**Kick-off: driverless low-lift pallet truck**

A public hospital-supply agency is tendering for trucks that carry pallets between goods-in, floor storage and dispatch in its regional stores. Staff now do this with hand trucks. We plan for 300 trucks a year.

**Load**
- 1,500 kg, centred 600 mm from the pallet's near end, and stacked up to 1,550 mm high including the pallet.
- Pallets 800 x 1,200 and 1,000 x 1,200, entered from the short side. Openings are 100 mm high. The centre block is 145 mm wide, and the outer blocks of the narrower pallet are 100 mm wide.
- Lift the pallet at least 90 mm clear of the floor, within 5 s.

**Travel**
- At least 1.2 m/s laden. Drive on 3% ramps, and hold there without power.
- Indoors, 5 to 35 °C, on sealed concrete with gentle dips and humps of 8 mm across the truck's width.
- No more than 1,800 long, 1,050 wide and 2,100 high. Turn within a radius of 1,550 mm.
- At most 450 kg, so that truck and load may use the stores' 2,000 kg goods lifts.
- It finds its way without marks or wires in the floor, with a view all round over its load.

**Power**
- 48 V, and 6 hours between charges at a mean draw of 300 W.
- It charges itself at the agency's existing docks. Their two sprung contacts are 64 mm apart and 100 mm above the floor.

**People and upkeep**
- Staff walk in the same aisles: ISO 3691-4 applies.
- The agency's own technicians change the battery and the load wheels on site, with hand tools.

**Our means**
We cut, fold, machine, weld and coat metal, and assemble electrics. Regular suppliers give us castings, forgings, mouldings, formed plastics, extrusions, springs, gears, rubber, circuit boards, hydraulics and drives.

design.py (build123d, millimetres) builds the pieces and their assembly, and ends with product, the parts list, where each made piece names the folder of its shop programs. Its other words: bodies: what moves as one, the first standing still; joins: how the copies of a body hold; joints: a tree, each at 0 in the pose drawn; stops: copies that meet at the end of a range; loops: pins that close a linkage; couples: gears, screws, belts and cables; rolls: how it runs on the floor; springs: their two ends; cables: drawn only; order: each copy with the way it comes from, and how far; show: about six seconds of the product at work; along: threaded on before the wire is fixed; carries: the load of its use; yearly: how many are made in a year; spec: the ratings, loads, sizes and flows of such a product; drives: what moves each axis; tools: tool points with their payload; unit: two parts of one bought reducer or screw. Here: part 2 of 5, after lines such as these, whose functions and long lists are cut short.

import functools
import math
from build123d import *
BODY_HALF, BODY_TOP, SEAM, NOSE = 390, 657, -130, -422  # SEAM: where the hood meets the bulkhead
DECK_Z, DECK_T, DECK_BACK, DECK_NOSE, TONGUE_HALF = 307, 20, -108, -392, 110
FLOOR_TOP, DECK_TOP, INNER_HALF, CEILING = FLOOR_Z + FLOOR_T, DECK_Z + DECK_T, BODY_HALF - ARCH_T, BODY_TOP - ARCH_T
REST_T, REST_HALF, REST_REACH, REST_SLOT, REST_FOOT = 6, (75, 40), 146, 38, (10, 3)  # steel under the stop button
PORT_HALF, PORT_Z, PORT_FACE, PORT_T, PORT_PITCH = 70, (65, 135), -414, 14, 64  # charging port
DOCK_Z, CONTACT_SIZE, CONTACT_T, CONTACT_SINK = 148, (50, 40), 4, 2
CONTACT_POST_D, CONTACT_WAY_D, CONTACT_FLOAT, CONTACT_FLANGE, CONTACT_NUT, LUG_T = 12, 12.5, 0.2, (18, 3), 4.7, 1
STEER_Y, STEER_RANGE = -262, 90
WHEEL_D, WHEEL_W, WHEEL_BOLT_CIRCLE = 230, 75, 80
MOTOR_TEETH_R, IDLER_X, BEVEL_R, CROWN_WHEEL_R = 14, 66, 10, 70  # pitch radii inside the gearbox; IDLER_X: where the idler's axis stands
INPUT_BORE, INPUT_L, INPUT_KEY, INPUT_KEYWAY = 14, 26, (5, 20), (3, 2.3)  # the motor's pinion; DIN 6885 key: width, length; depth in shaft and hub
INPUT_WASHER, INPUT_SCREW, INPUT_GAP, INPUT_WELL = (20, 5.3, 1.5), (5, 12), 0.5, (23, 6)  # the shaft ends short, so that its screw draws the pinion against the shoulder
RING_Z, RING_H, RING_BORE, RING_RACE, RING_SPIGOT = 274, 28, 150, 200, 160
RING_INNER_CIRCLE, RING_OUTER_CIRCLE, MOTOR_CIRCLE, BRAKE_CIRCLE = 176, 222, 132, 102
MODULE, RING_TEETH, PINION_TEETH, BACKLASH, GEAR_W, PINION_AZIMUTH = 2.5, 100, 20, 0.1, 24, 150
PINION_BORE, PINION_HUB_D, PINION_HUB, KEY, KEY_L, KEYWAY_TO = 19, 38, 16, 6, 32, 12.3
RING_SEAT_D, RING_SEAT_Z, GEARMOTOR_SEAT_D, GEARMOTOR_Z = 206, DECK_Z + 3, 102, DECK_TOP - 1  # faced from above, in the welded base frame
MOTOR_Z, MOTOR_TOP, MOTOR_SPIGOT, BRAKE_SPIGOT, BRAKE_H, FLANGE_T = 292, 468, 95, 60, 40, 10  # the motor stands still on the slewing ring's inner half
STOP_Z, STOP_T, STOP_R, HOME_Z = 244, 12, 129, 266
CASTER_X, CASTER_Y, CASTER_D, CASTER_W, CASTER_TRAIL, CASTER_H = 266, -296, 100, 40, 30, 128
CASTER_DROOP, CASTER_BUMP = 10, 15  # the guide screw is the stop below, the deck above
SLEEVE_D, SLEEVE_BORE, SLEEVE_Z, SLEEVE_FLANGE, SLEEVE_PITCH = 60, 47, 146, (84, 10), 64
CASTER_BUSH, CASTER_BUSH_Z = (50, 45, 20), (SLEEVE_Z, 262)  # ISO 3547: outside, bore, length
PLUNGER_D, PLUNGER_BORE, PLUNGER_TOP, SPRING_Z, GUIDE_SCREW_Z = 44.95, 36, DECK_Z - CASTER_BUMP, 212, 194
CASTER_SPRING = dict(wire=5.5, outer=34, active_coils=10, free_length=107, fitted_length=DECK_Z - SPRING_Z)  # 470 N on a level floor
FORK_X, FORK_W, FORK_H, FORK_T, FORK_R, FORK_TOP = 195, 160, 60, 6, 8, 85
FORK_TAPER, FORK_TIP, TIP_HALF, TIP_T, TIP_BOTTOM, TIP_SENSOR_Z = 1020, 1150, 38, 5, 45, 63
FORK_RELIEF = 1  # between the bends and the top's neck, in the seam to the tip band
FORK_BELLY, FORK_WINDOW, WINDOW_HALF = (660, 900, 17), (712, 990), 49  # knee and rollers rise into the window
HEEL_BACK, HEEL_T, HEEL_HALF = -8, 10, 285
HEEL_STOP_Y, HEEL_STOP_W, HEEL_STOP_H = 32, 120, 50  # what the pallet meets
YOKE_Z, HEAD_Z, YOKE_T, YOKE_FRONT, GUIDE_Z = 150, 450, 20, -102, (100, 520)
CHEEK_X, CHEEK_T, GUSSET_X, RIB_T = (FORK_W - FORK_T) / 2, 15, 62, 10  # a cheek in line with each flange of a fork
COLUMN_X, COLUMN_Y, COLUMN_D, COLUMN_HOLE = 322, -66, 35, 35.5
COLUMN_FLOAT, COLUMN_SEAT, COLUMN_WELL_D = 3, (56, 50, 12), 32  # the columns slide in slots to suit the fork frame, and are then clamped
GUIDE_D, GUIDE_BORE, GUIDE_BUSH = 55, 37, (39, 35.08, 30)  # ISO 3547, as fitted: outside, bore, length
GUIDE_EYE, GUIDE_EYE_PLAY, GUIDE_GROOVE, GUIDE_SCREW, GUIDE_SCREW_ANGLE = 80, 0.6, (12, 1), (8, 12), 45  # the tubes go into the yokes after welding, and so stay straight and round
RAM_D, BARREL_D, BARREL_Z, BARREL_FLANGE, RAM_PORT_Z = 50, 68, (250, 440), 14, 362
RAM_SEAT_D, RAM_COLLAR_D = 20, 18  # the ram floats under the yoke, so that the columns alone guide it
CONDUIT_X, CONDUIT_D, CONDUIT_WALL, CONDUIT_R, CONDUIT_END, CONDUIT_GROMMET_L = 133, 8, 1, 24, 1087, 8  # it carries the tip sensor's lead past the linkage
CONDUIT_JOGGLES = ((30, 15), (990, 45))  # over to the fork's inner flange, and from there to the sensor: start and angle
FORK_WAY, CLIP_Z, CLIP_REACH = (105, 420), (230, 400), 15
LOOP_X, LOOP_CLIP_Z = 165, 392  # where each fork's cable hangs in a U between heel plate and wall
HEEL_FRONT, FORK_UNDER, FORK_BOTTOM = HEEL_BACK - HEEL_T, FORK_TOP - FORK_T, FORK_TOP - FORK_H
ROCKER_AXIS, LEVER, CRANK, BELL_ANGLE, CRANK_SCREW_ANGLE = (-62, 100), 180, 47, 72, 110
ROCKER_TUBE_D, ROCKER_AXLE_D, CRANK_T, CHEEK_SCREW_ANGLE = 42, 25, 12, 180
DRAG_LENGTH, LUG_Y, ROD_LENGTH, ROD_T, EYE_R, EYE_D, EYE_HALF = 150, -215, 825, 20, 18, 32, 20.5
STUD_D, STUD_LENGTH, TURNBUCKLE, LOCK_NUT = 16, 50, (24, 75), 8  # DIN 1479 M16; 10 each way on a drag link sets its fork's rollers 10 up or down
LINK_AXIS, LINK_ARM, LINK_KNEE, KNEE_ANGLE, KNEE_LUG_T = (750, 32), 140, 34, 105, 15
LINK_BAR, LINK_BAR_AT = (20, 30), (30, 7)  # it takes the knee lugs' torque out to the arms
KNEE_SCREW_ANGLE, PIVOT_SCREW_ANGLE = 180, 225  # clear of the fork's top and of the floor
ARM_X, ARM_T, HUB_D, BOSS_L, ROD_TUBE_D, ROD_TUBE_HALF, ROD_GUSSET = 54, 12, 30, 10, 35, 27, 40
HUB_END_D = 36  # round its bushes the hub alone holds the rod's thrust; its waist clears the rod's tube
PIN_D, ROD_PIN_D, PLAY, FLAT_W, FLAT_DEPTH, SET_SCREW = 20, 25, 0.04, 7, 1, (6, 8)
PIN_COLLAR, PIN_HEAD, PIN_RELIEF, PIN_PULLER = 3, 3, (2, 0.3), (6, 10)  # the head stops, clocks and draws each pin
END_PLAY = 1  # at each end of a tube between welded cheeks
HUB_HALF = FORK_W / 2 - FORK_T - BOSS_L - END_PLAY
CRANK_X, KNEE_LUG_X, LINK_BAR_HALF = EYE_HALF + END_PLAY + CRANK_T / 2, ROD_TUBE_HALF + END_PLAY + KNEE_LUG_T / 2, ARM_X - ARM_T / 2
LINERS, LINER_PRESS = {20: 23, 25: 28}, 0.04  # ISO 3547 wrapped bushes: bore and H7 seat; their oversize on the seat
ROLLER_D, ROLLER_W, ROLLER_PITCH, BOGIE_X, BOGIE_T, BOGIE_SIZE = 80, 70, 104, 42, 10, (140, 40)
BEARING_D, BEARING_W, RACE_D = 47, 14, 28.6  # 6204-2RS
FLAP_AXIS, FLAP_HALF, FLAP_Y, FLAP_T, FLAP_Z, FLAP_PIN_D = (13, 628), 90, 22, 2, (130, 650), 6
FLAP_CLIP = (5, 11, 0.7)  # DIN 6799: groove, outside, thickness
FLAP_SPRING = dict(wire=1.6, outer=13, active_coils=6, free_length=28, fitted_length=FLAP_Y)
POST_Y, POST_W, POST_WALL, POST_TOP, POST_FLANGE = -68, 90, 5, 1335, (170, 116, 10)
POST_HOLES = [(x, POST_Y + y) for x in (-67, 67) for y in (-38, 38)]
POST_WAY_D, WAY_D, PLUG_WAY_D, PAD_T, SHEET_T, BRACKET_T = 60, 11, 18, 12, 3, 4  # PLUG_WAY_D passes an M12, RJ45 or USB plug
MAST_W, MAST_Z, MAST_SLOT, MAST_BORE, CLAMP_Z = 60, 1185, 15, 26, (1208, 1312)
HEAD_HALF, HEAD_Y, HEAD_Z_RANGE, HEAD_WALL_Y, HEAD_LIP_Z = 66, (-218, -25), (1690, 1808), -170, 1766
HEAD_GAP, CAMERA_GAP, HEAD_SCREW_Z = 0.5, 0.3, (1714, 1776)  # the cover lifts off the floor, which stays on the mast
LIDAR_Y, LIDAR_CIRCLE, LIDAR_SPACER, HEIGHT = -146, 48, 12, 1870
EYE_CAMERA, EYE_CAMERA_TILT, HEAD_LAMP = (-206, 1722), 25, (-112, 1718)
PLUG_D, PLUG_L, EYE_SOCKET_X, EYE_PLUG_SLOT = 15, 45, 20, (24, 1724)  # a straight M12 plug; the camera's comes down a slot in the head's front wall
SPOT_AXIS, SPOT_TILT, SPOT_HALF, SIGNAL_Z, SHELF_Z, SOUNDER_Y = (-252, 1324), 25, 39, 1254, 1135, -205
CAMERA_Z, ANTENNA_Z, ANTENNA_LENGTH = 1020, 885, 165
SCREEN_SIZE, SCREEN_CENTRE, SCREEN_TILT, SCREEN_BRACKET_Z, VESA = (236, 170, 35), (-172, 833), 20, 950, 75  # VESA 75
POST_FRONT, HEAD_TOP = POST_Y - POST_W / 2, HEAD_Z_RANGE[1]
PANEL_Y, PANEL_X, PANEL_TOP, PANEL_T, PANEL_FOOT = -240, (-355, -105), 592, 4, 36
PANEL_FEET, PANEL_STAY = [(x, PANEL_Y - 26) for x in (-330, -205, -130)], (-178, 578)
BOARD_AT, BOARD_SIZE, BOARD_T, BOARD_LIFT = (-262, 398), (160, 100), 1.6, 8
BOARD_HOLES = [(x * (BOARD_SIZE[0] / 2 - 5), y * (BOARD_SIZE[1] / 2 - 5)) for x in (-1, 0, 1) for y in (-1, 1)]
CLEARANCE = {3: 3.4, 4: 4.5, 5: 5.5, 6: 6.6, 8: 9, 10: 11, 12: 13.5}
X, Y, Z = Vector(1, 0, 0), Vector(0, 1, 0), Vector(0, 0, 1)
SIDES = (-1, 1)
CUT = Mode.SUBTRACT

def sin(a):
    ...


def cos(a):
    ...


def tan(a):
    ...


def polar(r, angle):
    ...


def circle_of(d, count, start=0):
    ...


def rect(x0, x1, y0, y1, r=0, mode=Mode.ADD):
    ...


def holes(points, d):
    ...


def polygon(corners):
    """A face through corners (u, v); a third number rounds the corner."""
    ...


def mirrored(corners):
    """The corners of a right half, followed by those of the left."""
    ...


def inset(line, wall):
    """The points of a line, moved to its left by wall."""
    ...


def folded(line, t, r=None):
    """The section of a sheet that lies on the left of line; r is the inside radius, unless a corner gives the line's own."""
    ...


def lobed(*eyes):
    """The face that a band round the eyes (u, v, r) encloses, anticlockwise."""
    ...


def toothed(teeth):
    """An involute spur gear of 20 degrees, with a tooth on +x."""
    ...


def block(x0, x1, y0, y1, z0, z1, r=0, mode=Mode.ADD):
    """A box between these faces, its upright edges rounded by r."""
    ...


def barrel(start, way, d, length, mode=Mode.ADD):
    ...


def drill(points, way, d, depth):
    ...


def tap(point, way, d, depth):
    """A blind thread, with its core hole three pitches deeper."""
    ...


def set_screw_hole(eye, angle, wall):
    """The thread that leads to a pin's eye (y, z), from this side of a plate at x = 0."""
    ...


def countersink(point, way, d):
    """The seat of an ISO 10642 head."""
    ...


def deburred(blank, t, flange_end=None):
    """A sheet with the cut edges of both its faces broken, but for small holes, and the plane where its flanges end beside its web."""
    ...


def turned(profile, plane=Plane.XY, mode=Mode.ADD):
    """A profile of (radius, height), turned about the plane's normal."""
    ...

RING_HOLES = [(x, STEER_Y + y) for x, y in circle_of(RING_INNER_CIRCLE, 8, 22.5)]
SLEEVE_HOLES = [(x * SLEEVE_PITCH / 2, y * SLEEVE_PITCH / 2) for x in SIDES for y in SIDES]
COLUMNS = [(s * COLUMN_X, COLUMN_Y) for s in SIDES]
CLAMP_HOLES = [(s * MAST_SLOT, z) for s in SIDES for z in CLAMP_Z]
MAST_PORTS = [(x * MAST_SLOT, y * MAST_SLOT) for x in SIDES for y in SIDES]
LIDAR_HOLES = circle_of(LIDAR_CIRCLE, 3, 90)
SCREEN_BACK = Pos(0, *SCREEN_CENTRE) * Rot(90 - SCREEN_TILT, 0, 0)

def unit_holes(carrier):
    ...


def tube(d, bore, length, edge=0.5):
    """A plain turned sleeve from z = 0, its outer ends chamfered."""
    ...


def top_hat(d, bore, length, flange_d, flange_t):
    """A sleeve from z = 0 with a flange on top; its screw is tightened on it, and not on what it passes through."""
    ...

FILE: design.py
def make_electrical_panel():
    with BuildPart() as panel:
        extrude(Plane.YZ.offset(PANEL_X[0]) * folded([(PANEL_Y - PANEL_FOOT, DECK_TOP), (PANEL_Y, DECK_TOP), (PANEL_Y, PANEL_TOP)], PANEL_T, 5), PANEL_X[1] - PANEL_X[0], dir=X)
        drill([(x, y, DECK_TOP) for x, y in PANEL_FEET], Z, CLEARANCE[6], PANEL_T)
        for points, d in ((unit_holes("panel"), 4), ([(BOARD_AT[0] + x, BOARD_AT[1] + z) for x, z in BOARD_HOLES], 4.2), ([PANEL_STAY], CLEARANCE[6])):
            drill([(x, PANEL_Y, z) for x, z in points], -Y, d, PANEL_T)
    return panel.part


def make_io_board():
    with BuildPart() as board:
        with BuildSketch():
            RectangleRounded(*BOARD_SIZE, 3)
            holes(BOARD_HOLES, 3.2)
        extrude(amount=BOARD_T)
    return board.part


BLOCK_HALF, BLOCK_H, CONTACT_Z = PORT_HALF + 12, PORT_Z[1] + 3 - FLOOR_TOP, sum(PORT_Z) / 2 - FLOOR_TOP
CONTACT_POST_L = PORT_T - CONTACT_SINK + CONTACT_FLOAT


def make_charging_block():
    """The insulator behind the skirt's window, lying on its back; it stands on its edge y = 0."""
    with BuildPart() as insulator:
        block(-BLOCK_HALF, BLOCK_HALF, 0, BLOCK_H, -PORT_T, 0)
        for s in SIDES:
            with BuildSketch():
                with Locations((s * PORT_PITCH / 2, CONTACT_Z)):
                    RectangleRounded(CONTACT_SIZE[0] + 0.4, CONTACT_SIZE[1] + 0.4, 5.2)
            extrude(amount=-CONTACT_SINK, mode=CUT)
            drill([(s * PORT_PITCH / 2, CONTACT_Z, 0)], -Z, CONTACT_WAY_D, PORT_T)
            tap((s * (PORT_HALF - 5), 0, -PORT_T / 2), Y, 6, 16)
            tap((s * 38, BLOCK_H, -PORT_T / 2), -Y, 4, 11)
    return insulator.part


def make_charging_contact():
    with BuildPart() as contact:
        with BuildSketch():
            RectangleRounded(*CONTACT_SIZE, 5)
            holes([(0, 0)], CLEARANCE[5])
        extrude(amount=CONTACT_T)
        countersink((0, 0, CONTACT_T), -Z, 5)
    return contact.part


def make_contact_post():
    """Carries the current from a contact to its lug; the screw clamps copper only, and not the insulator."""
    return top_hat(CONTACT_POST_D, CLEARANCE[5], CONTACT_POST_L, *CONTACT_FLANGE)


# ================================================================ Steering pinion and caster columns


def make_steering_pinion():
    with BuildPart() as pinion:
        extrude(toothed(PINION_TEETH), GEAR_W, dir=Z)
        barrel((0, 0, 0), -Z, PINION_HUB_D, PINION_HUB)
        drill([(0, 0, GEAR_W)], -Z, PINION_BORE, GEAR_W + PINION_HUB)
        block(0, KEYWAY_TO, -KEY / 2, KEY / 2, -PINION_HUB, GEAR_W, mode=CUT)  # DIN 6885 keyway
        drill([(0, 0, -PINION_HUB / 2)], Y, 6, PINION_HUB_D)
    return pinion.part


def make_caster_sleeve():
    length, seat, bore, outside = DECK_Z - SLEEVE_Z, CASTER_BUSH[0] / 2, SLEEVE_BORE / 2, SLEEVE_D / 2
    low, high = CASTER_BUSH[2], CASTER_BUSH_Z[1] - SLEEVE_Z
    with BuildPart() as sleeve:
        turned([(seat + 0.5, 0), (outside, 0), (outside, length), (seat + 0.5, length), (seat, length - 0.5), (seat, high), (bore, high), (bore, low), (seat, low), (seat, 0.5)])
        drill([(0, 0, GUIDE_SCREW_Z - SLEEVE_Z)], -Y, 8, SLEEVE_D)
    return sleeve.part


def make_caster_flange():
    with BuildPart() as flange:
        with BuildSketch():
            RectangleRounded(SLEEVE_FLANGE[0], SLEEVE_FLANGE[0], 10)
            holes([(0, 0)], SLEEVE_D + 0.2)
            holes(SLEEVE_HOLES, CLEARANCE[8])
        extrude(amount=-SLEEVE_FLANGE[1])
    return flange.part


SLOT_W, SLOT_DEPTH, SLOT_LENGTH = 8.2, 5.5, CASTER_DROOP + CASTER_BUMP + 10
SLOT_Z = GUIDE_SCREW_Z + 4 + CASTER_DROOP - SLOT_LENGTH / 2 - CASTER_H


def make_caster_plunger():
    with BuildPart() as plunger:
        add(tube(PLUNGER_D, 0, PLUNGER_TOP - CASTER_H, 1))
        tap((0, 0, 0), Z, 12, 24)
        drill([(0, 0, SPRING_Z - CASTER_H)], Z, PLUNGER_BORE, PLUNGER_TOP - SPRING_Z)
        with BuildSketch(Plane.XZ.offset(PLUNGER_D / 2)):  # the guide screw meets its slot's upper end only
            with Locations((0, SLOT_Z)):
                SlotOverall(SLOT_LENGTH, SLOT_W, rotation=90)
        extrude(amount=-SLOT_DEPTH, mode=CUT)
    return plunger.part


def coil(spring):
    """The room that a compression spring takes as fitted."""
    with BuildPart() as envelope:
        barrel((0, 0, 0), Z, spring["outer"], spring["fitted_length"])
        drill([(0, 0, 0)], Z, spring["outer"] - 2 * spring["wire"], spring["fitted_length"])
    return envelope.part


def make_caster_spring():
    return coil(CASTER_SPRING)


def make_flap_spring():
    return coil(FLAP_SPRING)


COLUMN_Z = FLOOR_TOP + COLUMN_SEAT[2]


def make_guide_column():
    length = BODY_TOP - COLUMN_Z
    with BuildPart() as column:
        add(tube(COLUMN_D, 0, length, 1))
        tap((0, 0, 0), Z, 12, 26)
        tap((0, 0, length), -Z, 12, 26)
    return column.part


# ================================================================ Fork frame

TIP_LINE = mirrored([(FORK_W / 2, FORK_TAPER + 2), (TIP_HALF, FORK_TIP)])


def fork_blank():
    half, (belly_from, belly_to, belly_z) = FORK_W / 2, FORK_BELLY
    with BuildPart() as fork:
        section = folded([(half, belly_z), (half, FORK_TOP), (-half, FORK_TOP), (-half, belly_z)], FORK_T, FORK_R)
        extrude(Plane.XZ.offset(-HEEL_BACK) * section, FORK_TAPER - HEEL_BACK, dir=Y)
        with BuildSketch(Plane.YZ):  # the flanges run deeper round the wheel link's pivot
            add(polygon([(HEEL_BACK, 0), (FORK_TAPER, 0), (FORK_TAPER, FORK_BOTTOM), (belly_to, FORK_BOTTOM), (belly_to - 40, belly_z), (belly_from + 40, belly_z), (belly_from, FORK_BOTTOM), (HEEL_BACK, FORK_BOTTOM)]))
            with Locations(LINK_AXIS):
                Circle(PIN_D / 2)
        extrude(amount=half, both=True, mode=CUT)
        with BuildSketch(Plane.XY.offset(FORK_UNDER)):  # the top runs on into the tip band
            root, nose = inset(TIP_LINE, TIP_T)[:2]
            flat, flare = half - FORK_T - FORK_R - FORK_RELIEF, root + (nose - root) * 0.07
            add(polygon(mirrored([(flat, FORK_TAPER), (flat, flare.Y), (flare.X, flare.Y), (nose.X, nose.Y, FORK_R + 1)])))
        extrude(amount=FORK_T)
        block(-WINDOW_HALF, WINDOW_HALF, *FORK_WINDOW, FORK_UNDER, FORK_TOP, 14, CUT)
    return fork.part


def make_fork():
    return deburred(fork_blank(), FORK_T)


def make_tip_band():
    with BuildPart() as band:
        extrude(Pos(0, 0, TIP_BOTTOM) * folded(TIP_LINE, TIP_T, FORK_R), FORK_TOP - TIP_BOTTOM, dir=Z)
        run = (Vector(*TIP_LINE[1]) - Vector(*TIP_LINE[0])).normalized()
        ramp = extrude(Plane(TIP_LINE[0], run, run.cross(Z)) * polygon([(0, FORK_BOTTOM), (110, TIP_BOTTOM), (0, TIP_BOTTOM)]), TIP_T, dir=Z.cross(run))
        mirror(ramp, Plane.YZ)
        drill([(0, FORK_TIP, TIP_SENSOR_Z)], -Y, 12, TIP_T)
    return band.part


def make_pivot_boss():
    with BuildPart() as boss:
        add(Rot(0, 90, 0) * Pos(0, 0, -BOSS_L / 2) * tube(HUB_D, PIN_D, BOSS_L))
        set_screw_hole((0, 0), PIVOT_SCREW_ANGLE, HUB_D / 2)
    return boss.part


def make_heel_stop():
    half = HEEL_STOP_W / 2
    with BuildPart() as stop:
        extrude(folded([(half, HEEL_BACK), (half, HEEL_STOP_Y), (-half, HEEL_STOP_Y), (-half, HEEL_BACK)], FORK_T, FORK_R), HEEL_STOP_H, dir=Z)
    return stop.part


def conduit_line():
    """The corners of a conduit; x runs from its fork's middle toward the inner flange."""
    heel, flange = FORK_X - CONDUIT_X, FORK_W / 2 - FORK_T - CONDUIT_D / 2
    (out, out_angle), (back, back_angle) = CONDUIT_JOGGLES
    return [(heel, HEEL_BACK), (heel, out), (flange, out + (flange - heel) / tan(out_angle)), (flange, back), (0, back + flange / tan(back_angle)), (0, CONDUIT_END)]


def make_fork_conduit():
    with BuildPart() as conduit:
        with BuildLine():
            FilletPolyline(*conduit_line(), radius=CONDUIT_R)
        with BuildSketch(Plane(conduit_line()[0], Z, Y)):
            Circle(CONDUIT_D / 2)
            holes([(0, 0)], CONDUIT_D - 2 * CONDUIT_WALL)
        sweep()
    return conduit.part


def make_conduit_grommet():
    return top_hat(CONDUIT_D - 2 * CONDUIT_WALL + 0.1, 4.2, CONDUIT_GROMMET_L, CONDUIT_D, 1.5)


HEEL_CLIPS = [(s * x, z) for s in SIDES for x, z in ((CONDUIT_X, CLIP_Z[0]), (CONDUIT_X, CLIP_Z[1]), (LOOP_X, CLIP_Z[1]))]


def heel_plate_blank():
    with BuildPart() as plate:
        with BuildSketch(Plane.XZ):
            rect(-HEEL_HALF, HEEL_HALF, FORK_BOTTOM, HEAD_Z + YOKE_T + 8, 6)
            for s in SIDES:
                rect(s * FORK_X - 14, s * FORK_X + 14, 0, FORK_UNDER + 0.5, 3, CUT)
            holes([(s * CONDUIT_X, TIP_SENSOR_Z) for s in SIDES], 7)
            holes(HEEL_CLIPS, 4)
        extrude(amount=HEEL_T)
    return plate.part


def make_heel_plate():
    return deburred(heel_plate_blank(), HEEL_T)


def yoke_outline():
    """Each end is an eye for a guide tube, which two set screws press against its inner side."""
    eyes = [(s * (COLUMN_X + GUIDE_EYE_PLAY / 2), COLUMN_Y) for s in SIDES]
    with BuildSketch(mode=Mode.PRIVATE) as outline:
        rect(-COLUMN_X, COLUMN_X, YOKE_FRONT, HEEL_FRONT, 3)
        with Locations(*COLUMNS):
            Circle(GUIDE_EYE / 2)
        holes(eyes, GUIDE_D + GUIDE_EYE_PLAY)
    return outline.sketch.face()


GUIDE_SCREW_WAYS = [(Vector(s * COLUMN_X, COLUMN_Y, YOKE_T / 2), Vector(s * cos(GUIDE_SCREW_ANGLE), side * sin(GUIDE_SCREW_ANGLE))) for s in SIDES for side in SIDES]


def guide_screw_holes():
    for middle, way in GUIDE_SCREW_WAYS:
        drill([middle], way, GUIDE_SCREW[0], GUIDE_EYE / 2 + 1)


def make_lower_yoke():
    with BuildPart() as yoke:
        with BuildSketch():
            add(yoke_outline())
            rect(-BARREL_D / 2 - 5, BARREL_D / 2 + 5, YOKE_FRONT - 30, HEEL_FRONT - 10, 20, CUT)  # room for the cylinder
            for s in SIDES:  # and for the fork cables
                rect(s * CONDUIT_X - 7, s * CONDUIT_X + 7, HEEL_FRONT - 26, 0, 6, CUT)
        extrude(amount=YOKE_T)
        guide_screw_holes()
    return yoke.part


def make_upper_yoke():
    with BuildPart() as yoke:
        with BuildSketch():
            add(yoke_outline())
            holes([(0, COLUMN_Y)], RAM_SEAT_D)
        extrude(amount=YOKE_T)
        guide_screw_holes()
    return yoke.part


RAM_COLLAR_L, RAM_COLLAR_T = YOKE_T + 0.5, 4


def make_ram_collar():
    return top_hat(RAM_COLLAR_D, CLEARANCE[10], RAM_COLLAR_L, 28, RAM_COLLAR_T)


def make_cheek():
    y, z = ROCKER_AXIS
    with BuildPart() as cheek:
        with BuildSketch(Plane.YZ):
            add(polygon([(HEEL_FRONT, FORK_BOTTOM), (HEEL_FRONT, YOKE_Z), (y - 34, YOKE_Z), (y - 34, z - 22, 20), (HEEL_FRONT - 16, FORK_BOTTOM)]))
            holes([ROCKER_AXIS], ROCKER_AXLE_D)
        extrude(amount=CHEEK_T / 2, both=True)
        set_screw_hole(ROCKER_AXIS, CHEEK_SCREW_ANGLE, 36)
    return cheek.part


def make_frame_rib():
    with BuildPart() as rib:
        with BuildSketch(Plane.YZ):
            rect(YOKE_FRONT + 6, HEEL_FRONT, YOKE_Z + YOKE_T, HEAD_Z)
        extrude(amount=RIB_T / 2, both=True)
    return rib.part


def make_yoke_gusset():
    with BuildPart() as gusset:
        with BuildSketch(Plane.YZ):
            add(polygon([(HEEL_FRONT, HEAD_Z), (YOKE_FRONT + 6, HEAD_Z), (YOKE_FRONT + 6, HEAD_Z - 15), (HEEL_FRONT - 15, HEAD_Z - 110), (HEEL_FRONT, HEAD_Z - 110)]))
        extrude(amount=RIB_T / 2, both=True)
    return gusset.part


# ================================================================ Linkage; each lever lies along +y from its pivot


def make_bell_crank():
    crank = polar(CRANK, BELL_ANGLE)
    with BuildPart() as plate:
        with BuildSketch(Plane.YZ):
            add(lobed((0, 0, ROCKER_TUBE_D / 2 + 10), (LEVER, 0, EYE_R + 2), (crank.X, crank.Y, EYE_R)))
            holes([(0, 0)], ROCKER_TUBE_D + 0.2)
            holes([(LEVER, 0), crank], PIN_D)
        extrude(amount=CRANK_T / 2, both=True)
        set_screw_hole((LEVER, 0), 0, EYE_R + 2)
        set_screw_hole((crank.X, crank.Y), CRANK_SCREW_ANGLE, EYE_R)
    return plate.part


GUIDE_GROOVES = [z + YOKE_T / 2 - sum(GUIDE_Z) / 2 for z in (YOKE_Z, HEAD_Z)]


def make_guide_tube():
    """About z = 0, with a seat for a bush in each end, and a groove for each yoke's set screws."""
    (seat_d, _, seat), (wide, deep), half = GUIDE_BUSH, GUIDE_GROOVE, (GUIDE_Z[1] - GUIDE_Z[0]) / 2
    r, outside, (high, low) = seat_d / 2, GUIDE_D / 2, (GUIDE_GROOVES[1] - s * wide / 2 for s in SIDES)
    end = [(GUIDE_BORE / 2, half - seat), (r, half - seat), (r, half - 0.5), (r + 0.5, half), (outside, half), (outside, high), (outside - deep, high), (outside - deep, low), (outside, low)]
    with BuildPart() as sleeve:
        turned(end + [(r, -z) for r, z in reversed(end)])
    return sleeve.part


def reamed_tube(d, bore, half, waist=()):
    """A tube about z = 0 that is reamed or bored through after welding, for a bush in each end."""
    end = [(bore / 2, half - 0.5), (bore / 2 + 0.5, half), (d / 2, half), *waist]
    with BuildPart() as sleeve:
        turned(end + [(r, -z) for r, z in reversed(end)])
    return sleeve.part


ROCKER_HALF = CHEEK_X - CHEEK_T / 2 - END_PLAY


def make_rocker_tube():
    return reamed_tube(ROCKER_TUBE_D, LINERS[ROCKER_AXLE_D], ROCKER_HALF)


HUB_WAIST = KNEE_LUG_X + KNEE_LUG_T / 2


def make_link_hub():
    """The knee lugs stand on its waist and the arms on its ends; the cone between them takes each lug's outer weld."""
    return reamed_tube(HUB_END_D, LINERS[PIN_D], HUB_HALF, [(HUB_END_D / 2, LINK_BAR_HALF), (HUB_D / 2, HUB_WAIST)])


def make_rod_tube():
    return reamed_tube(ROD_TUBE_D, LINERS[ROD_PIN_D], ROD_TUBE_HALF)


def make_link_eye():
    """The push rod's front end, and both ends of a drag link."""
    return reamed_tube(EYE_D, LINERS[PIN_D], EYE_HALF)


def push_rod_blank():
    with BuildPart() as rod:
        with BuildSketch(Plane.YZ):  # its belly is deeper against buckling, and its neck passes over the link's hub
            add(polygon([(0, 11), (0, -11), (200, -19), (ROD_LENGTH - 200, -19), (ROD_LENGTH - 40, -8), (ROD_LENGTH, -8), (ROD_LENGTH, 11)]))
            holes([(0, 0)], EYE_D)
            holes([(ROD_LENGTH, 0)], ROD_TUBE_D)
        extrude(amount=ROD_T / 2, both=True)
    return rod.part


def make_push_rod():
    return deburred(push_rod_blank(), ROD_T)


def make_rod_gusset():
    """Leads the thrust from the rod's flank out to the end of its tube, whose axis is x."""
    flank, end, back = ROD_T / 2, ROD_TUBE_HALF - 3, -ROD_TUBE_D / 2
    with BuildPart() as gusset:
        with BuildSketch():
            add(polygon([(flank, back), (flank, back - ROD_GUSSET), (flank + 6, back - ROD_GUSSET), (end, back - 6), (end, back)]))
        extrude(amount=ARM_T / 2, both=True)
    return gusset.part


def make_wheel_arm():
    y, z = LINK_BAR_AT
    with BuildPart() as arm:
        with BuildSketch(Plane.YZ):  # a saddle on the hub, so that nothing hangs under it; its hump takes the bar's end, and lets the knee pin by
            add(lobed((0, 0, HUB_D / 2 - 3), (LINK_ARM, 0, EYE_R + 1), (y - 6, z + 9, 13)))
            holes([(0, 0)], HUB_END_D + 0.2)
            holes([(LINK_ARM, 0)], LINERS[PIN_D])
        extrude(amount=ARM_T / 2, both=True)
    return arm.part


def make_link_bar():
    with BuildPart() as bar:
        with BuildSketch(Plane.YZ):
            Rectangle(*LINK_BAR)
        extrude(amount=LINK_BAR_HALF, both=True)
    return bar.part


def make_knee_lug():
    """Stands on hub and bar, close beside the rod's tube, so that the knee pin hardly bends."""
    knee, (y, z), (wide, high) = polar(LINK_KNEE, KNEE_ANGLE), LINK_BAR_AT, LINK_BAR
    with BuildPart() as lug:
        with BuildSketch(Plane.YZ):
            add(lobed((0, 0, HUB_D / 2 - 3), (y - 4, z + high / 2 + 3, 12), (knee.X, knee.Y, ROD_TUBE_D / 2)))
            add(polygon([(0, -high), (y + wide, -high), (y + wide, z + high / 2), (y - wide / 2, z + high / 2), (y - wide / 2, 12), (0, 12)]), mode=CUT)
            holes([(0, 0)], HUB_D + 0.2)
            holes([knee], ROD_PIN_D)
        extrude(amount=KNEE_LUG_T / 2, both=True)
        set_screw_hole((knee.X, knee.Y), KNEE_SCREW_ANGLE, ROD_TUBE_D / 2)
    return lug.part


def make_bogie_plate():
    with BuildPart() as plate:
        with BuildSketch(Plane.YZ):
            RectangleRounded(*BOGIE_SIZE, 10)
            holes([(k * ROLLER_PITCH / 2, 0) for k in (-1, 0, 1)], PIN_D)
        extrude(amount=BOGIE_T / 2, both=True)
        for s in SIDES:
            set_screw_hole((s * ROLLER_PITCH / 2, 0), 90 - 90 * s, (BOGIE_SIZE[0] - ROLLER_PITCH) / 2)
        set_screw_hole((0, 0), -90, BOGIE_SIZE[1] / 2)
    return plate.part


def make_roller_axle():
    return tube(PIN_D - 0.01, 0, 2 * BOGIE_X + BOGIE_T, 1)


def make_roller_spacer():
    return tube(27, PIN_D + 0.5, ROLLER_W - 2 * BEARING_W, 0.3)


# Pins: diameter, length under the head, and how far from the middle the flat for the set screw lies
PINS = {
    "Lever pin": (PIN_D, 2 * CRANK_X + CRANK_T, CRANK_X),
    "Pivot pin": (PIN_D, FORK_W, FORK_W / 2 - FORK_T - BOSS_L / 2),
    "Bogie pin": (PIN_D, 2 * ARM_X + ARM_T + END_PLAY, BOGIE_X),
    "Knee pin": (ROD_PIN_D, 2 * KNEE_LUG_X + KNEE_LUG_T, KNEE_LUG_X),
    "Rocker axle": (ROCKER_AXLE_D, 2 * CHEEK_X + CHEEK_T, CHEEK_X),
}


def pin_with_flat(name):
    """A pin about z = 0, with its head on top; the flat for the set screw faces +x, and so does a flat on the head."""
    d, length, flat = PINS[name]
    r, head, neck, top = (d - PLAY) / 2, d / 2 + PIN_COLLAR, length / 2, length / 2 + PIN_HEAD
    relief, root = neck - PIN_RELIEF[0], d / 2 - PIN_RELIEF[1]
    with BuildPart() as pin:
        turned([(0, -neck), (r - 1, -neck), (r, 1 - neck), (r, relief), (root, relief), (root, neck), (head, neck), (head, top - 1), (head - 1, top), (0, top)])
        block(d / 2 - FLAT_DEPTH, d, -d, d, flat - FLAT_W / 2, flat + FLAT_W / 2, mode=CUT)
        block(d / 2 + FLAT_DEPTH, d, -d, d, neck, top, mode=CUT)
        tap((0, 0, top), -Z, *PIN_PULLER)
    return pin.part


def make_lever_pin():
    return pin_with_flat("Lever pin")


def make_pivot_pin():
    return pin_with_flat("Pivot pin")


def make_bogie_pin():
    return pin_with_flat("Bogie pin")


def make_knee_pin():
    return pin_with_flat("Knee pin")


def make_rocker_axle():
    return pin_with_flat("Rocker axle")


FLAP_PIN_GRIP = 2 * FLAP_HALF + 0.6


def make_flap_pin():
    groove, _, clip = FLAP_CLIP
    r, grip = FLAP_PIN_D / 2, FLAP_PIN_GRIP / 2
    lip = grip + clip + 0.1
    end = [(r, grip), (groove / 2, grip), (groove / 2, lip), (r, lip), (r, lip + 2), (r - 0.5, lip + 2.5), (0, lip + 2.5)]
    with BuildPart() as pin:
        turned(end + [(r, -z) for r, z in reversed(end)])
    return pin.part


# ================================================================ Post and head

POST_Z = BODY_TOP + POST_FLANGE[2]
POST_R = 2 * POST_WALL
SIGNAL_HOLES = [(s * 29, SIGNAL_Z) for s in SIDES]
SHELF_HOLES, SOUNDER_HOLES = [(s * 24, SHELF_Z + 26) for s in SIDES], [(s * 41, SOUNDER_Y) for s in SIDES]
CAMERA_HOLES = [(s * 28, CAMERA_Z + 19) for s in SIDES]
SCREEN_HOLES = [(s * 24, SCREEN_BRACKET_Z) for s in SIDES]
VESA_HOLES = [(x * VESA / 2, y * VESA / 2) for x in SIDES for y in SIDES]
POST_WAYS = {"spot": 1296, "signal": SIGNAL_Z, "sounder": SHELF_Z + 30, "camera": CAMERA_Z, "screen": 715}
LAMP_WAYS, PLUG_WAYS = ("spot", "signal", "sounder"), ("camera", "screen")
MAST_REST_Z = MAST_Z - 3  # a screw through the post's back, on which the mast stands


def make_post_flange():
    with BuildPart() as flange:
        with BuildSketch():
            RectangleRounded(*POST_FLANGE[:2], 10)
            holes([(0, 0)], POST_WAY_D)
            holes([(x, y - POST_Y) for x, y in POST_HOLES], CLEARANCE[10])
        extrude(amount=POST_FLANGE[2])
    return flange.part


def make_lower_post():
    half = POST_W / 2
    with BuildPart() as post:
        with BuildSketch(Plane.XY.offset(POST_Z)):
            RectangleRounded(POST_W, POST_W, POST_R)
            RectangleRounded(POST_W - 2 * POST_WALL, POST_W - 2 * POST_WALL, POST_R - POST_WALL, mode=CUT)
        extrude(amount=POST_TOP - SHEET_T - POST_Z)
        for points, d in ((CLAMP_HOLES, CLEARANCE[6]), (SHELF_HOLES + SCREEN_HOLES, 5), (SIGNAL_HOLES + CAMERA_HOLES, 4)):
            drill([(x, -half, z) for x, z in points], Y, d, POST_WALL)
        for ways, d in ((LAMP_WAYS, WAY_D), (PLUG_WAYS, PLUG_WAY_D)):
            drill([(0, -half, POST_WAYS[way]) for way in ways], Y, d, POST_WALL)
        drill([(0, half, MAST_REST_Z)], -Y, 6, POST_WALL)
        drill([(-half, 0, ANTENNA_Z)], X, 10, POST_W)
    return post.part


def make_post_cap():
    with BuildPart() as cap:
        with BuildSketch():
            RectangleRounded(POST_W, POST_W, POST_R)
            RectangleRounded(MAST_W + 1, MAST_W + 1, 2, mode=CUT)
        extrude(amount=-SHEET_T)
    return cap.part


PACKER_T = (POST_W - MAST_W) / 2 - POST_WALL


def make_post_packer():
    """Hangs from the cap, between the post's front and the mast."""
    with BuildPart() as packer:
        with BuildSketch(Plane.XZ):
            rect(-MAST_W / 2 + 4, MAST_W / 2 - 4, CLAMP_Z[0] - 14, POST_TOP - SHEET_T, 3)
            rect(-6.5, 6.5, MAST_Z - 20, POST_WAYS["spot"] + 7, 6, CUT)  # way for the lamps' cables
            holes(CLAMP_HOLES, CLEARANCE[6])
        extrude(amount=PACKER_T)
    return packer.part


T_SLOT = [(4.1, -1), (4.1, 2.2), (7.5, 2.2), (7.5, 6.4), (4.5, 9)]  # half of an 8 mm slot: across, deep


def mast_section():
    """The stock 60 x 60 aluminium profile, with two slots in each face."""
    with BuildSketch(mode=Mode.PRIVATE) as section:
        RectangleRounded(MAST_W, MAST_W, 2)
        holes([(0, 0)], MAST_BORE)
        holes(MAST_PORTS, 6.8)
        add([Rot(0, 0, 90 * k) * Pos(s * MAST_SLOT, -MAST_W / 2) * polygon(mirrored(T_SLOT)) for k in range(4) for s in SIDES], mode=CUT)
    return section.sketch.face()


MAST_LENGTH, MAST_WAY = HEAD_TOP - SHEET_T - MAST_Z, (38, 64, 90)


def make_upper_post():
    with BuildPart() as mast:
        extrude(mast_section(), MAST_LENGTH, dir=Z)
        drill([(x, y, MAST_LENGTH) for x, y in MAST_PORTS], -Z, 8, 18)
        drill([(0, 0, MAST_LENGTH - down) for down in MAST_WAY], -Y, PLUG_WAY_D, MAST_W)  # the cables leave into the head
        drill([(0, 0, z - MAST_Z) for z in HEAD_SCREW_Z], Y, 6, MAST_W)
    return mast.part


EYE_CAMERA_PLACE = Pos(0, *EYE_CAMERA) * Rot(90 + EYE_CAMERA_TILT, 0, 0)
EYE_CAMERA_HOLES = [(p.Y, p.Z) for p in ((EYE_CAMERA_PLACE * Pos(0, s * 16, -6)).position for s in SIDES)]


def make_head_cover():
    (front, back), (low, top) = HEAD_Y, HEAD_Z_RANGE
    with BuildPart() as cover:
        extrude(Plane.XZ * folded(mirrored([(HEAD_HALF, low - 30), (HEAD_HALF, top)]), SHEET_T), 250, dir=-Y)
        with BuildSketch(Plane.YZ):  # the sides run forward and down as cheeks for the camera
            add(polygon([(back, top), (front + 9, top), (front + 9, top - 9), (front, top - 9), (front, HEAD_LIP_Z - 6), (front - 10, HEAD_LIP_Z - 24, 8), (front + 4, low - 22, 8), (HEAD_WALL_Y - 14, low - 22, 8), (HEAD_WALL_Y, low), (back, low)]))
            holes(EYE_CAMERA_HOLES, CLEARANCE[4])
            holes([HEAD_LAMP], 12)
        extrude(amount=HEAD_HALF, both=True, mode=Mode.INTERSECT)
        extrude(Plane.YZ * folded([(front + 12, top), (front, top), (front, HEAD_LIP_Z)], SHEET_T), HEAD_HALF - 2 * SHEET_T, both=True)
        drill([(x, POST_Y + y, top) for x, y in MAST_PORTS], -Z, CLEARANCE[8], SHEET_T)
        drill([(x, LIDAR_Y + y, top) for x, y in LIDAR_HOLES], -Z, CLEARANCE[4], SHEET_T)
        drill([(0, LIDAR_Y, top)], -Z, PLUG_WAY_D, SHEET_T)
    return cover.part

def make_head_floor():
    back, (low, top) = HEAD_Y[1], HEAD_Z_RANGE
    rim, way = top - 2 * SHEET_T - 0.5, MAST_W / 2 + 1
    with BuildPart() as floor:
        extrude(Plane.YZ * folded([(HEAD_WALL_Y, rim), (HEAD_WALL_Y, low), (back, low), (back, rim)], SHEET_T), HEAD_HALF - SHEET_T - HEAD_GAP, both=True)
        block(-way, way, POST_Y - way, POST_Y + way, low, low + SHEET_T, 2, CUT)
        drill([(0, back, z) for z in HEAD_SCREW_Z], -Y, CLEARANCE[6], SHEET_T)
        with BuildSketch(Plane.XZ.offset(-HEAD_WALL_Y)):
            wide, foot = EYE_PLUG_SLOT
            rect(EYE_SOCKET_X - wide / 2, EYE_SOCKET_X + wide / 2, foot, top + wide, 8)
        extrude(amount=-SHEET_T, mode=CUT)
    return floor.part


HEAD_PAD_T = HEAD_Y[1] - SHEET_T - POST_Y - MAST_W / 2


def make_head_pad():
    with BuildPart() as pad:
        with BuildSketch(Plane.XZ):
            rect(-20, 20, HEAD_SCREW_Z[0] - 14, HEAD_SCREW_Z[1] + 14, 3)
            holes([(0, z) for z in HEAD_SCREW_Z], CLEARANCE[6])
        extrude(amount=HEAD_PAD_T)
    return pad.part


def make_lidar_spacer():
    return tube(10, CLEARANCE[4], LIDAR_SPACER, 0.3)


def make_lamp_bracket():
    """A plate on the post, folded forward at the top; two cheeks run on from that arm and take the spot lamp."""
    y, z = SPOT_AXIS
    half, reach, top, bend = SPOT_HALF + BRACKET_T, y - POST_FRONT, z + 16, 2 * BRACKET_T
    with BuildPart() as bracket:
        extrude(Plane.XZ * folded(mirrored([(half, z - 30), (half, top)]), BRACKET_T), 20 - reach, dir=-Y)
        with BuildSketch(Plane.YZ):
            add(polygon([(-2 * bend, top), (reach + 60, top), (reach + 60, top - bend), (reach - 12, top - bend, 8), (reach - 12, z - 14, 8), (-60, z - 30), (-2 * bend, z - 30)]))
            holes([(reach, z)], CLEARANCE[6])
        extrude(amount=half, both=True, mode=Mode.INTERSECT)
        extrude(Plane.YZ * folded([(0, CLAMP_Z[0] - 12), (0, top), (-2 * bend, top)], BRACKET_T), half - bend, both=True)
        for points, d in ((CLAMP_HOLES[1::2], CLEARANCE[6]), (SIGNAL_HOLES, CLEARANCE[4]), ([(0, POST_WAYS[k]) for k in ("spot", "signal")], WAY_D)):
            drill([(x, 0, h) for x, h in points], -Y, d, BRACKET_T)
        drill([(x, 0, h) for x, h in CLAMP_HOLES[::2]], -Y, 13, BRACKET_T)  # the lower screws' heads pass, and hold the mast when the bracket is off
    return bracket.part


def make_sounder_shelf():
    reach = SOUNDER_Y - POST_FRONT - 60
    with BuildPart() as shelf:
        extrude(Plane.YZ * folded([(reach, SHELF_Z), (0, SHELF_Z), (0, SHELF_Z + 44)], BRACKET_T), 50, both=True)
        with BuildSketch(Plane.XY.offset(SHELF_Z)):
            add(polygon(mirrored([(36, 0), (36, -20), (50, -50), (50, reach, 30)])))
            holes([(x, y - POST_FRONT) for x, y in SOUNDER_HOLES], 4)
        extrude(amount=50, mode=Mode.INTERSECT)
        drill([(x, 0, z) for x, z in SHELF_HOLES], -Y, CLEARANCE[5], BRACKET_T)
        drill([(0, 0, POST_WAYS["sounder"])], -Y, WAY_D, BRACKET_T)
    return shelf.part


def make_screen_bracket():
    upper, lower = ((SCREEN_BACK * Pos(0, s * (VESA / 2 + 16))).position for s in (1, -1))
    with BuildPart() as bracket:
        line = [(POST_FRONT - BRACKET_T, SCREEN_BRACKET_Z + 14), (POST_FRONT - BRACKET_T, upper.Z), (upper.Y, upper.Z), (lower.Y, lower.Z)]
        extrude(Plane.YZ * folded(line, BRACKET_T), VESA / 2 + 8, both=True)
        drill([(x, POST_FRONT, z) for x, z in SCREEN_HOLES], -Y, CLEARANCE[5], BRACKET_T)
        drill([(SCREEN_BACK * Pos(x, y)).position for x, y in VESA_HOLES], -Plane(SCREEN_BACK).z_dir, CLEARANCE[4], BRACKET_T)
    return bracket.part


# ================================================================ Bought: standard parts

CAP_HEADS = {3: (5.5, 2.5), 4: (7, 3), 6: (10, 5), 8: (13, 6), 10: (16, 8), 12: (18, 10)}  # ISO 4762: head, key
BUTTON_HEADS = {4: (7.6, 2.2, 2.5), 5: (9.5, 2.75, 3), 6: (10.5, 3.3, 4), 8: (14, 4.4, 5)}  # ISO 7380: head, height, key
KEYS = {5: 3}  # ISO 10642
WASHERS = {6: (12, 6.4, 1.6), 12: (24, 13, 2.5)}  # ISO 7089
SPRING_WASHER = (10, 5.3, 0.5)  # DIN 137 M5, pressed flat
LEVEL_NUT = (6, 10, 5.2)  # ISO 4032


def hexagon(flats, z0, z1, mode=Mode.ADD):
    extrude(Pos(0, 0, z0) * polygon(circle_of(flats / cos(30), 6)), z1 - z0, dir=Z, mode=mode)


@functools.cache
def make_screw(standard, d, length):
    shank = [(0, -length), (d / 2 - 0.5, -length), (d / 2, 0.5 - length)]
    with BuildPart() as screw:
        if standard == "ISO4762":
            head, key = CAP_HEADS[d]
            turned([*shank, (d / 2, 0), (head / 2, 0), (head / 2, 0.9 * d), (head / 2 - 0.1 * d, d), (0, d)])
            hexagon(key, 0.45 * d, d, CUT)
        elif standard == "ISO7380":
            head, high, key = BUTTON_HEADS[d]
            turned([*shank, (d / 2, 0), (head / 2, 0), (head / 2, 0.15 * high), (0.42 * head, 0.6 * high), (0.65 * key, high), (0, high)])
            hexagon(key, 0.4 * high, high, CUT)
        elif standard == "ISO10642":
            turned([*shank, (d / 2, -0.62 * d), (1.12 * d, 0), (0, 0)])
            hexagon(KEYS[d], -0.44 * d, 0, CUT)
        else:
            turned([*shank, (d / 2, 0), (0, 0)])
            hexagon(d / 2, -0.5 * d, 0, CUT)
    return screw.part


def make_nut(d, flats, high):
    with BuildPart() as nut:
        hexagon(flats, 0, high)
        drill([(0, 0, 0)], Z, d, high)
    return nut.part


def make_ring(d, bore, length):
    """A washer, bearing ring or clinch stand-off."""
    with BuildPart() as ring:
        turned([(bore / 2, 0), (d / 2, 0), (d / 2, length), (bore / 2, length)])
    return ring.part


def make_bush(seat, bore, length):
    return make_ring(seat + LINER_PRESS, bore, length)


def make_drag_stud():
    with BuildPart() as stud:
        turned([(0, 0), (STUD_D / 2, 0), (STUD_D / 2, STUD_LENGTH - 1), (STUD_D / 2 - 1, STUD_LENGTH), (0, STUD_LENGTH)])
    return stud.part


def make_rest_foot():
    d, high = REST_FOOT
    with BuildPart() as foot:
        turned([(0, 0), (0, -high), (0.42 * d, -high), (d / 2, 0)])
    return foot.part


def make_cable_lug():
    """DIN 46234 5-6; its barrel lies along +x."""
    with BuildPart() as lug:
        with BuildSketch():
            Circle(5)
            rect(0, 10, -3, 3)
            holes([(0, 0)], 5.3)
        extrude(amount=LUG_T)
        barrel((9, 0, 3), X, 6, 6)
    return lug.part


def make_cable_clip():
    """Screws into a plate, and holds a cable that runs along y."""
    with BuildPart() as clip:
        block(-5, 5, -5, 5, 0, CLIP_REACH + 5, 2)
        barrel((0, 0, 0), -Z, 4, 8)
        drill([(0, -5, CLIP_REACH)], Y, 4.4, 10)
        block(-1.5, 1.5, -5, 5, CLIP_REACH, CLIP_REACH + 5, mode=CUT)
    return clip.part


def make_grommet(hole):
    r = hole / 2
    with BuildPart() as grommet:
        turned([(r - 1.2, -7), (r - 0.7, -9.5), (r - 0.2, -9.5), (r + 0.1, -9), (r + 0.1, 0), (r + 2, 0), (r + 2, 1.5, 1), (r - 1.2, 1.5)])
    return grommet.part


def make_flap_clip():
    groove, outside, thick = FLAP_CLIP
    with BuildPart() as clip:
        with BuildSketch():
            Circle(outside / 2)
            holes([(0, 0)], groove)
            rect(0, outside, -0.42 * groove, 0.42 * groove, mode=CUT)
        extrude(amount=thick)
    return clip.part


def make_key(width, length):
    with BuildPart() as key:
        with BuildSketch(Plane.YZ):
            SlotOverall(length, width, rotation=90)
        extrude(amount=width)
    return key.part


def make_slot_nut():
    with BuildPart() as nut:
        block(-7, 7, -8, 8, 0, 4)
        block(-4, 4, -8, 8, -2, 0)
        drill([(0, 0, -2)], Z, 6, 6)
    return nut.part


def make_panel_stay():
    length = SEAM - PANEL_Y
    with BuildPart() as stay:
        hexagon(10, 0, length)
        barrel((0, 0, 0), -Z, 6, 8)
        drill([(0, 0, length)], -Z, 6, 14)
    return stay.part


def make_lifting_eye():
    with BuildPart() as eye:
        turned([(0, -20), (6, -20), (6, 0), (15, 0), (15, 5), (10, 11), (0, 11)])
        with Locations(Pos(0, 0, 27) * Rot(0, 90, 0)):
            Torus(21, 5.5)
    return eye.part


# ================================================================ Bought: drive unit; the origin is on the floor under the steering axis

AXLE_Z = WHEEL_D / 2
AXLE = Plane((0, 0, AXLE_Z), Y, X)
HUB_FACE, RIM_WEB, RIM_D = 20, 14, 190
GEAR_Z = (246, 264)  # the helical stage
HELICAL_RATIO, BEVEL_RATIO = (IDLER_X - MOTOR_TEETH_R) / MOTOR_TEETH_R, CROWN_WHEEL_R / BEVEL_R
WHEEL_HOLES, OUTER_HOLES, MOTOR_HOLES = circle_of(WHEEL_BOLT_CIRCLE, 5), circle_of(RING_OUTER_CIRCLE, 8, 22.5), circle_of(MOTOR_CIRCLE, 4, 45)
BRAKE_HOLES, ENCODER_HOLES = circle_of(BRAKE_CIRCLE, 3, 60), circle_of(68, 2, 90)
SHAFT_D, MOTOR_D, MOTOR_PLUG, BRAKE_PLUG = 19, 118, (-72, 0, MOTOR_TOP - 6), (BRAKE_CIRCLE / 2, 0, 22)
PILOT_H, COUPLING_T, ENCODER_PLUGS = 3, 0.5, [(s * 12, 0, 32) for s in SIDES]
ROTOR_Z = (MOTOR_Z + 31, MOTOR_TOP - 25)  # between the motor's bearings
INPUT_END, INPUT_SHOULDER = GEAR_Z[0] + INPUT_GAP, GEAR_Z[0] + INPUT_L
INPUT_KEY_SEAT = Pos(INPUT_BORE / 2 - INPUT_KEYWAY[0], 0, GEAR_Z[0] + INPUT_L / 2)


def make_gearbox():
    with BuildPart() as case:
        barrel((0, 0, RING_Z), -Z, 2 * STOP_R - 10, 16)
        barrel((0, 0, RING_Z), Z, RING_RACE - 0.05, 3)  # pilot for the slewing ring
        drill([(0, 0, RING_Z)], Z, RING_BORE, 3)
        extrude(Pos(0, 0, WHEEL_D + 6) * lobed((0, 0, 34), (IDLER_X - 2, 0, 60)), 24, dir=Z)
        with BuildSketch(Plane.YZ.offset(WHEEL_W / 2 + 5)):
            add(lobed((0, AXLE_Z, 80), (0, WHEEL_D - 24, 44)))
        extrude(amount=50)
        turned([(0, 92), (46, 92), (40, 104), (0, 104)], AXLE)  # cap over the outer taper roller bearing
        block(-10, 10, -STOP_R - 8, -100, STOP_Z, RING_Z - 16)  # stop lug
        block(120, STOP_R - 1, -6, 6, HOME_Z - 7, HOME_Z + 7)  # flag for the home switch
        drill([(0, 0, GEAR_Z[0] - 0.1)], Z, 2 * MOTOR_TEETH_R + 3, 40)
        drill([(0, 0, GEAR_Z[0])], -Z, *INPUT_WELL)  # room for the pinion's screw
        drill([(IDLER_X, 0, GEAR_Z[0] - 0.1)], Z, 2 * (IDLER_X - MOTOR_TEETH_R) + 3, GEAR_Z[1] - GEAR_Z[0] + 0.2)
        drill([(IDLER_X, 0, AXLE_Z + 45)], Z, 2 * BEVEL_R + 0.1, 90)
        turned([(0, 40), (20.05, 40), (20.05, 47.9), (CROWN_WHEEL_R + 3, 47.9), (CROWN_WHEEL_R + 3, 78), (20.05, 78), (20.05, 98.1), (0, 98.1)], AXLE, CUT)
        drill([(x, y, RING_Z) for x, y in OUTER_HOLES], -Z, 8, 14)
    return case.part


def make_gearbox_input():
    """Comes loose with the gearbox, and slides onto the motor's shaft, H7/h6."""
    bore, r = INPUT_BORE / 2, MOTOR_TEETH_R - 0.05
    with BuildPart() as pinion:
        turned([(bore, 0), (r - 1, 0), (r, 1), (r, INPUT_L), (bore + 0.5, INPUT_L), (bore, INPUT_L - 0.5)])
        block(0, bore + INPUT_KEYWAY[1], -INPUT_KEY[0] / 2, INPUT_KEY[0] / 2, 0, INPUT_L, mode=CUT)
    return pinion.part


def make_gearbox_idler():
    wheel = IDLER_X - MOTOR_TEETH_R - 0.1
    with BuildPart() as idler:
        turned([(0, AXLE_Z + 48), (BEVEL_R - 3, AXLE_Z + 48), (BEVEL_R, AXLE_Z + CROWN_WHEEL_R), (BEVEL_R, GEAR_Z[0]), (wheel, GEAR_Z[0]), (wheel, GEAR_Z[1]), (0, GEAR_Z[1])])
    return idler.part


def make_gearbox_output():
    face = IDLER_X - BEVEL_R - 0.2
    with BuildPart() as shaft:
        turned([(0, HUB_FACE - 8), (24.97, HUB_FACE - 8), (24.97, HUB_FACE), (54, HUB_FACE), (54, 38), (20, 38), (20, 48), (CROWN_WHEEL_R, 48), (CROWN_WHEEL_R, face), (48, face + 3), (44, face), (20, face), (20, 98), (0, 98)])
        drill([(x, y, HUB_FACE) for x, y in WHEEL_HOLES], Z, 10, 18)
    return shaft.part


def make_wheel_rim():
    half, rim = WHEEL_W / 2, RIM_D / 2
    with BuildPart() as wheel:
        turned([(25, HUB_FACE - RIM_WEB), (rim - 12, HUB_FACE - RIM_WEB, 8), (rim - 9, -half), (rim, -half), (rim, half), (rim - 9, half), (rim - 11, HUB_FACE, 6), (25, HUB_FACE)])
        drill([(x, y, 0) for x, y in WHEEL_HOLES], Z, CLEARANCE[10], HUB_FACE)
    return wheel.part


def make_wheel_tyre():
    half = WHEEL_W / 2
    with BuildPart() as tyre:
        turned([(RIM_D / 2, -half), (WHEEL_D / 2, 2 - half, 8), (WHEEL_D / 2, half - 2, 8), (RIM_D / 2, half)])
    return tyre.part


def race(play):
    """The parting between the slewing ring's halves, with its ball track."""
    return [(RING_RACE / 2 + play + r, RING_Z + z) for r, z in ((0, 4), (0, 10), (3, 16), (0, 22), (0, RING_H))]


def make_slewing_gear():
    with BuildPart() as ring:
        extrude(Pos(0, 0, RING_Z + RING_H) * (Rot(0, 0, PINION_AZIMUTH + 180 / RING_TEETH) * toothed(RING_TEETH)), GEAR_W, dir=-Z)
        barrel((0, 0, RING_Z), Z, 240, RING_H - GEAR_W)
        turned([(0, RING_Z), (RING_RACE / 2, RING_Z), *race(0)[1:], (0, RING_Z + RING_H)], mode=CUT)
        drill([(x, y, RING_Z) for x, y in OUTER_HOLES], Z, CLEARANCE[8], RING_H)
        drill([(x, y, RING_Z + RING_H) for x, y in OUTER_HOLES], -Z, 14, 9)
    return ring.part


def make_slewing_inner_ring():
    """The fixed half; its floor is the flange for the traction motor."""
    spigot, top = RING_SPIGOT / 2 - 0.03, RING_SEAT_Z + 5
    with BuildPart() as ring:
        turned([
            (MOTOR_SPIGOT / 2, RING_Z + 4), *race(-0.05)[:-1], (RING_RACE / 2 - 0.05, RING_SEAT_Z), (spigot, RING_SEAT_Z), (spigot, top - 1), (spigot - 1, top),
            (RING_BORE / 2, top), (RING_BORE / 2, MOTOR_Z), (MOTOR_SPIGOT / 2, MOTOR_Z),
        ])
        drill([(x, y - STEER_Y, RING_SEAT_Z) for x, y in RING_HOLES], -Z, 8, 19)
        drill([(x, y, MOTOR_Z) for x, y in MOTOR_HOLES], -Z, 6, MOTOR_Z - RING_Z - 4)
    return ring.part


def spigot_under(d, z):
    """The profile of a spigot under the face at z, with its lead-in."""
    r = d / 2 - 0.02
    return [(r - 0.5, z - PILOT_H), (r, z - PILOT_H + 0.5), (r, z)]


def make_traction_motor():
    bore, (low, high) = SHAFT_D / 2 + 0.03, ROTOR_Z
    with BuildPart() as motor:
        turned([
            (bore, MOTOR_Z - PILOT_H), *spigot_under(MOTOR_SPIGOT, MOTOR_Z), (73, MOTOR_Z), (73, MOTOR_Z + FLANGE_T), (MOTOR_D / 2, MOTOR_Z + FLANGE_T), (MOTOR_D / 2, MOTOR_TOP, 3),
            (bore, MOTOR_TOP), (bore, high), (31, high), (31, low), (bore, low),
        ])
        block(-82, -50, -18, 18, MOTOR_TOP - 50, MOTOR_PLUG[2], 4)  # power plug
        drill([(0, 0, MOTOR_TOP)], -Z, BRAKE_SPIGOT, PILOT_H + 0.5)
        drill([(x, y, MOTOR_Z) for x, y in MOTOR_HOLES], Z, CLEARANCE[6], FLANGE_T)
        drill([(x, y, MOTOR_TOP) for x, y in BRAKE_HOLES], -Z, 6, 12)
    return motor.part


def make_traction_rotor():
    r, low, high, hub = SHAFT_D / 2, ROTOR_Z[0] + 0.1, ROTOR_Z[1] - 0.1, MOTOR_TOP + BRAKE_H - 4
    seat = INPUT_BORE / 2 - 0.005
    shaft_end = [(0, INPUT_END), (seat - 0.5, INPUT_END), (seat, INPUT_END + 0.5), (seat, INPUT_SHOULDER), (r, INPUT_SHOULDER)]
    with BuildPart() as rotor:
        turned([*shaft_end, (r, low), (14, low), (14, low + 13), (30, low + 13), (30, high - 13), (14, high - 13), (14, high), (r, high), (r, hub), (6, hub), (6, hub + 20), (0, hub + 20)])
        add(INPUT_KEY_SEAT * make_key(*INPUT_KEY), mode=CUT)
        tap((0, 0, INPUT_END), Z, *INPUT_SCREW)  # DIN 332 D centre thread
    return rotor.part
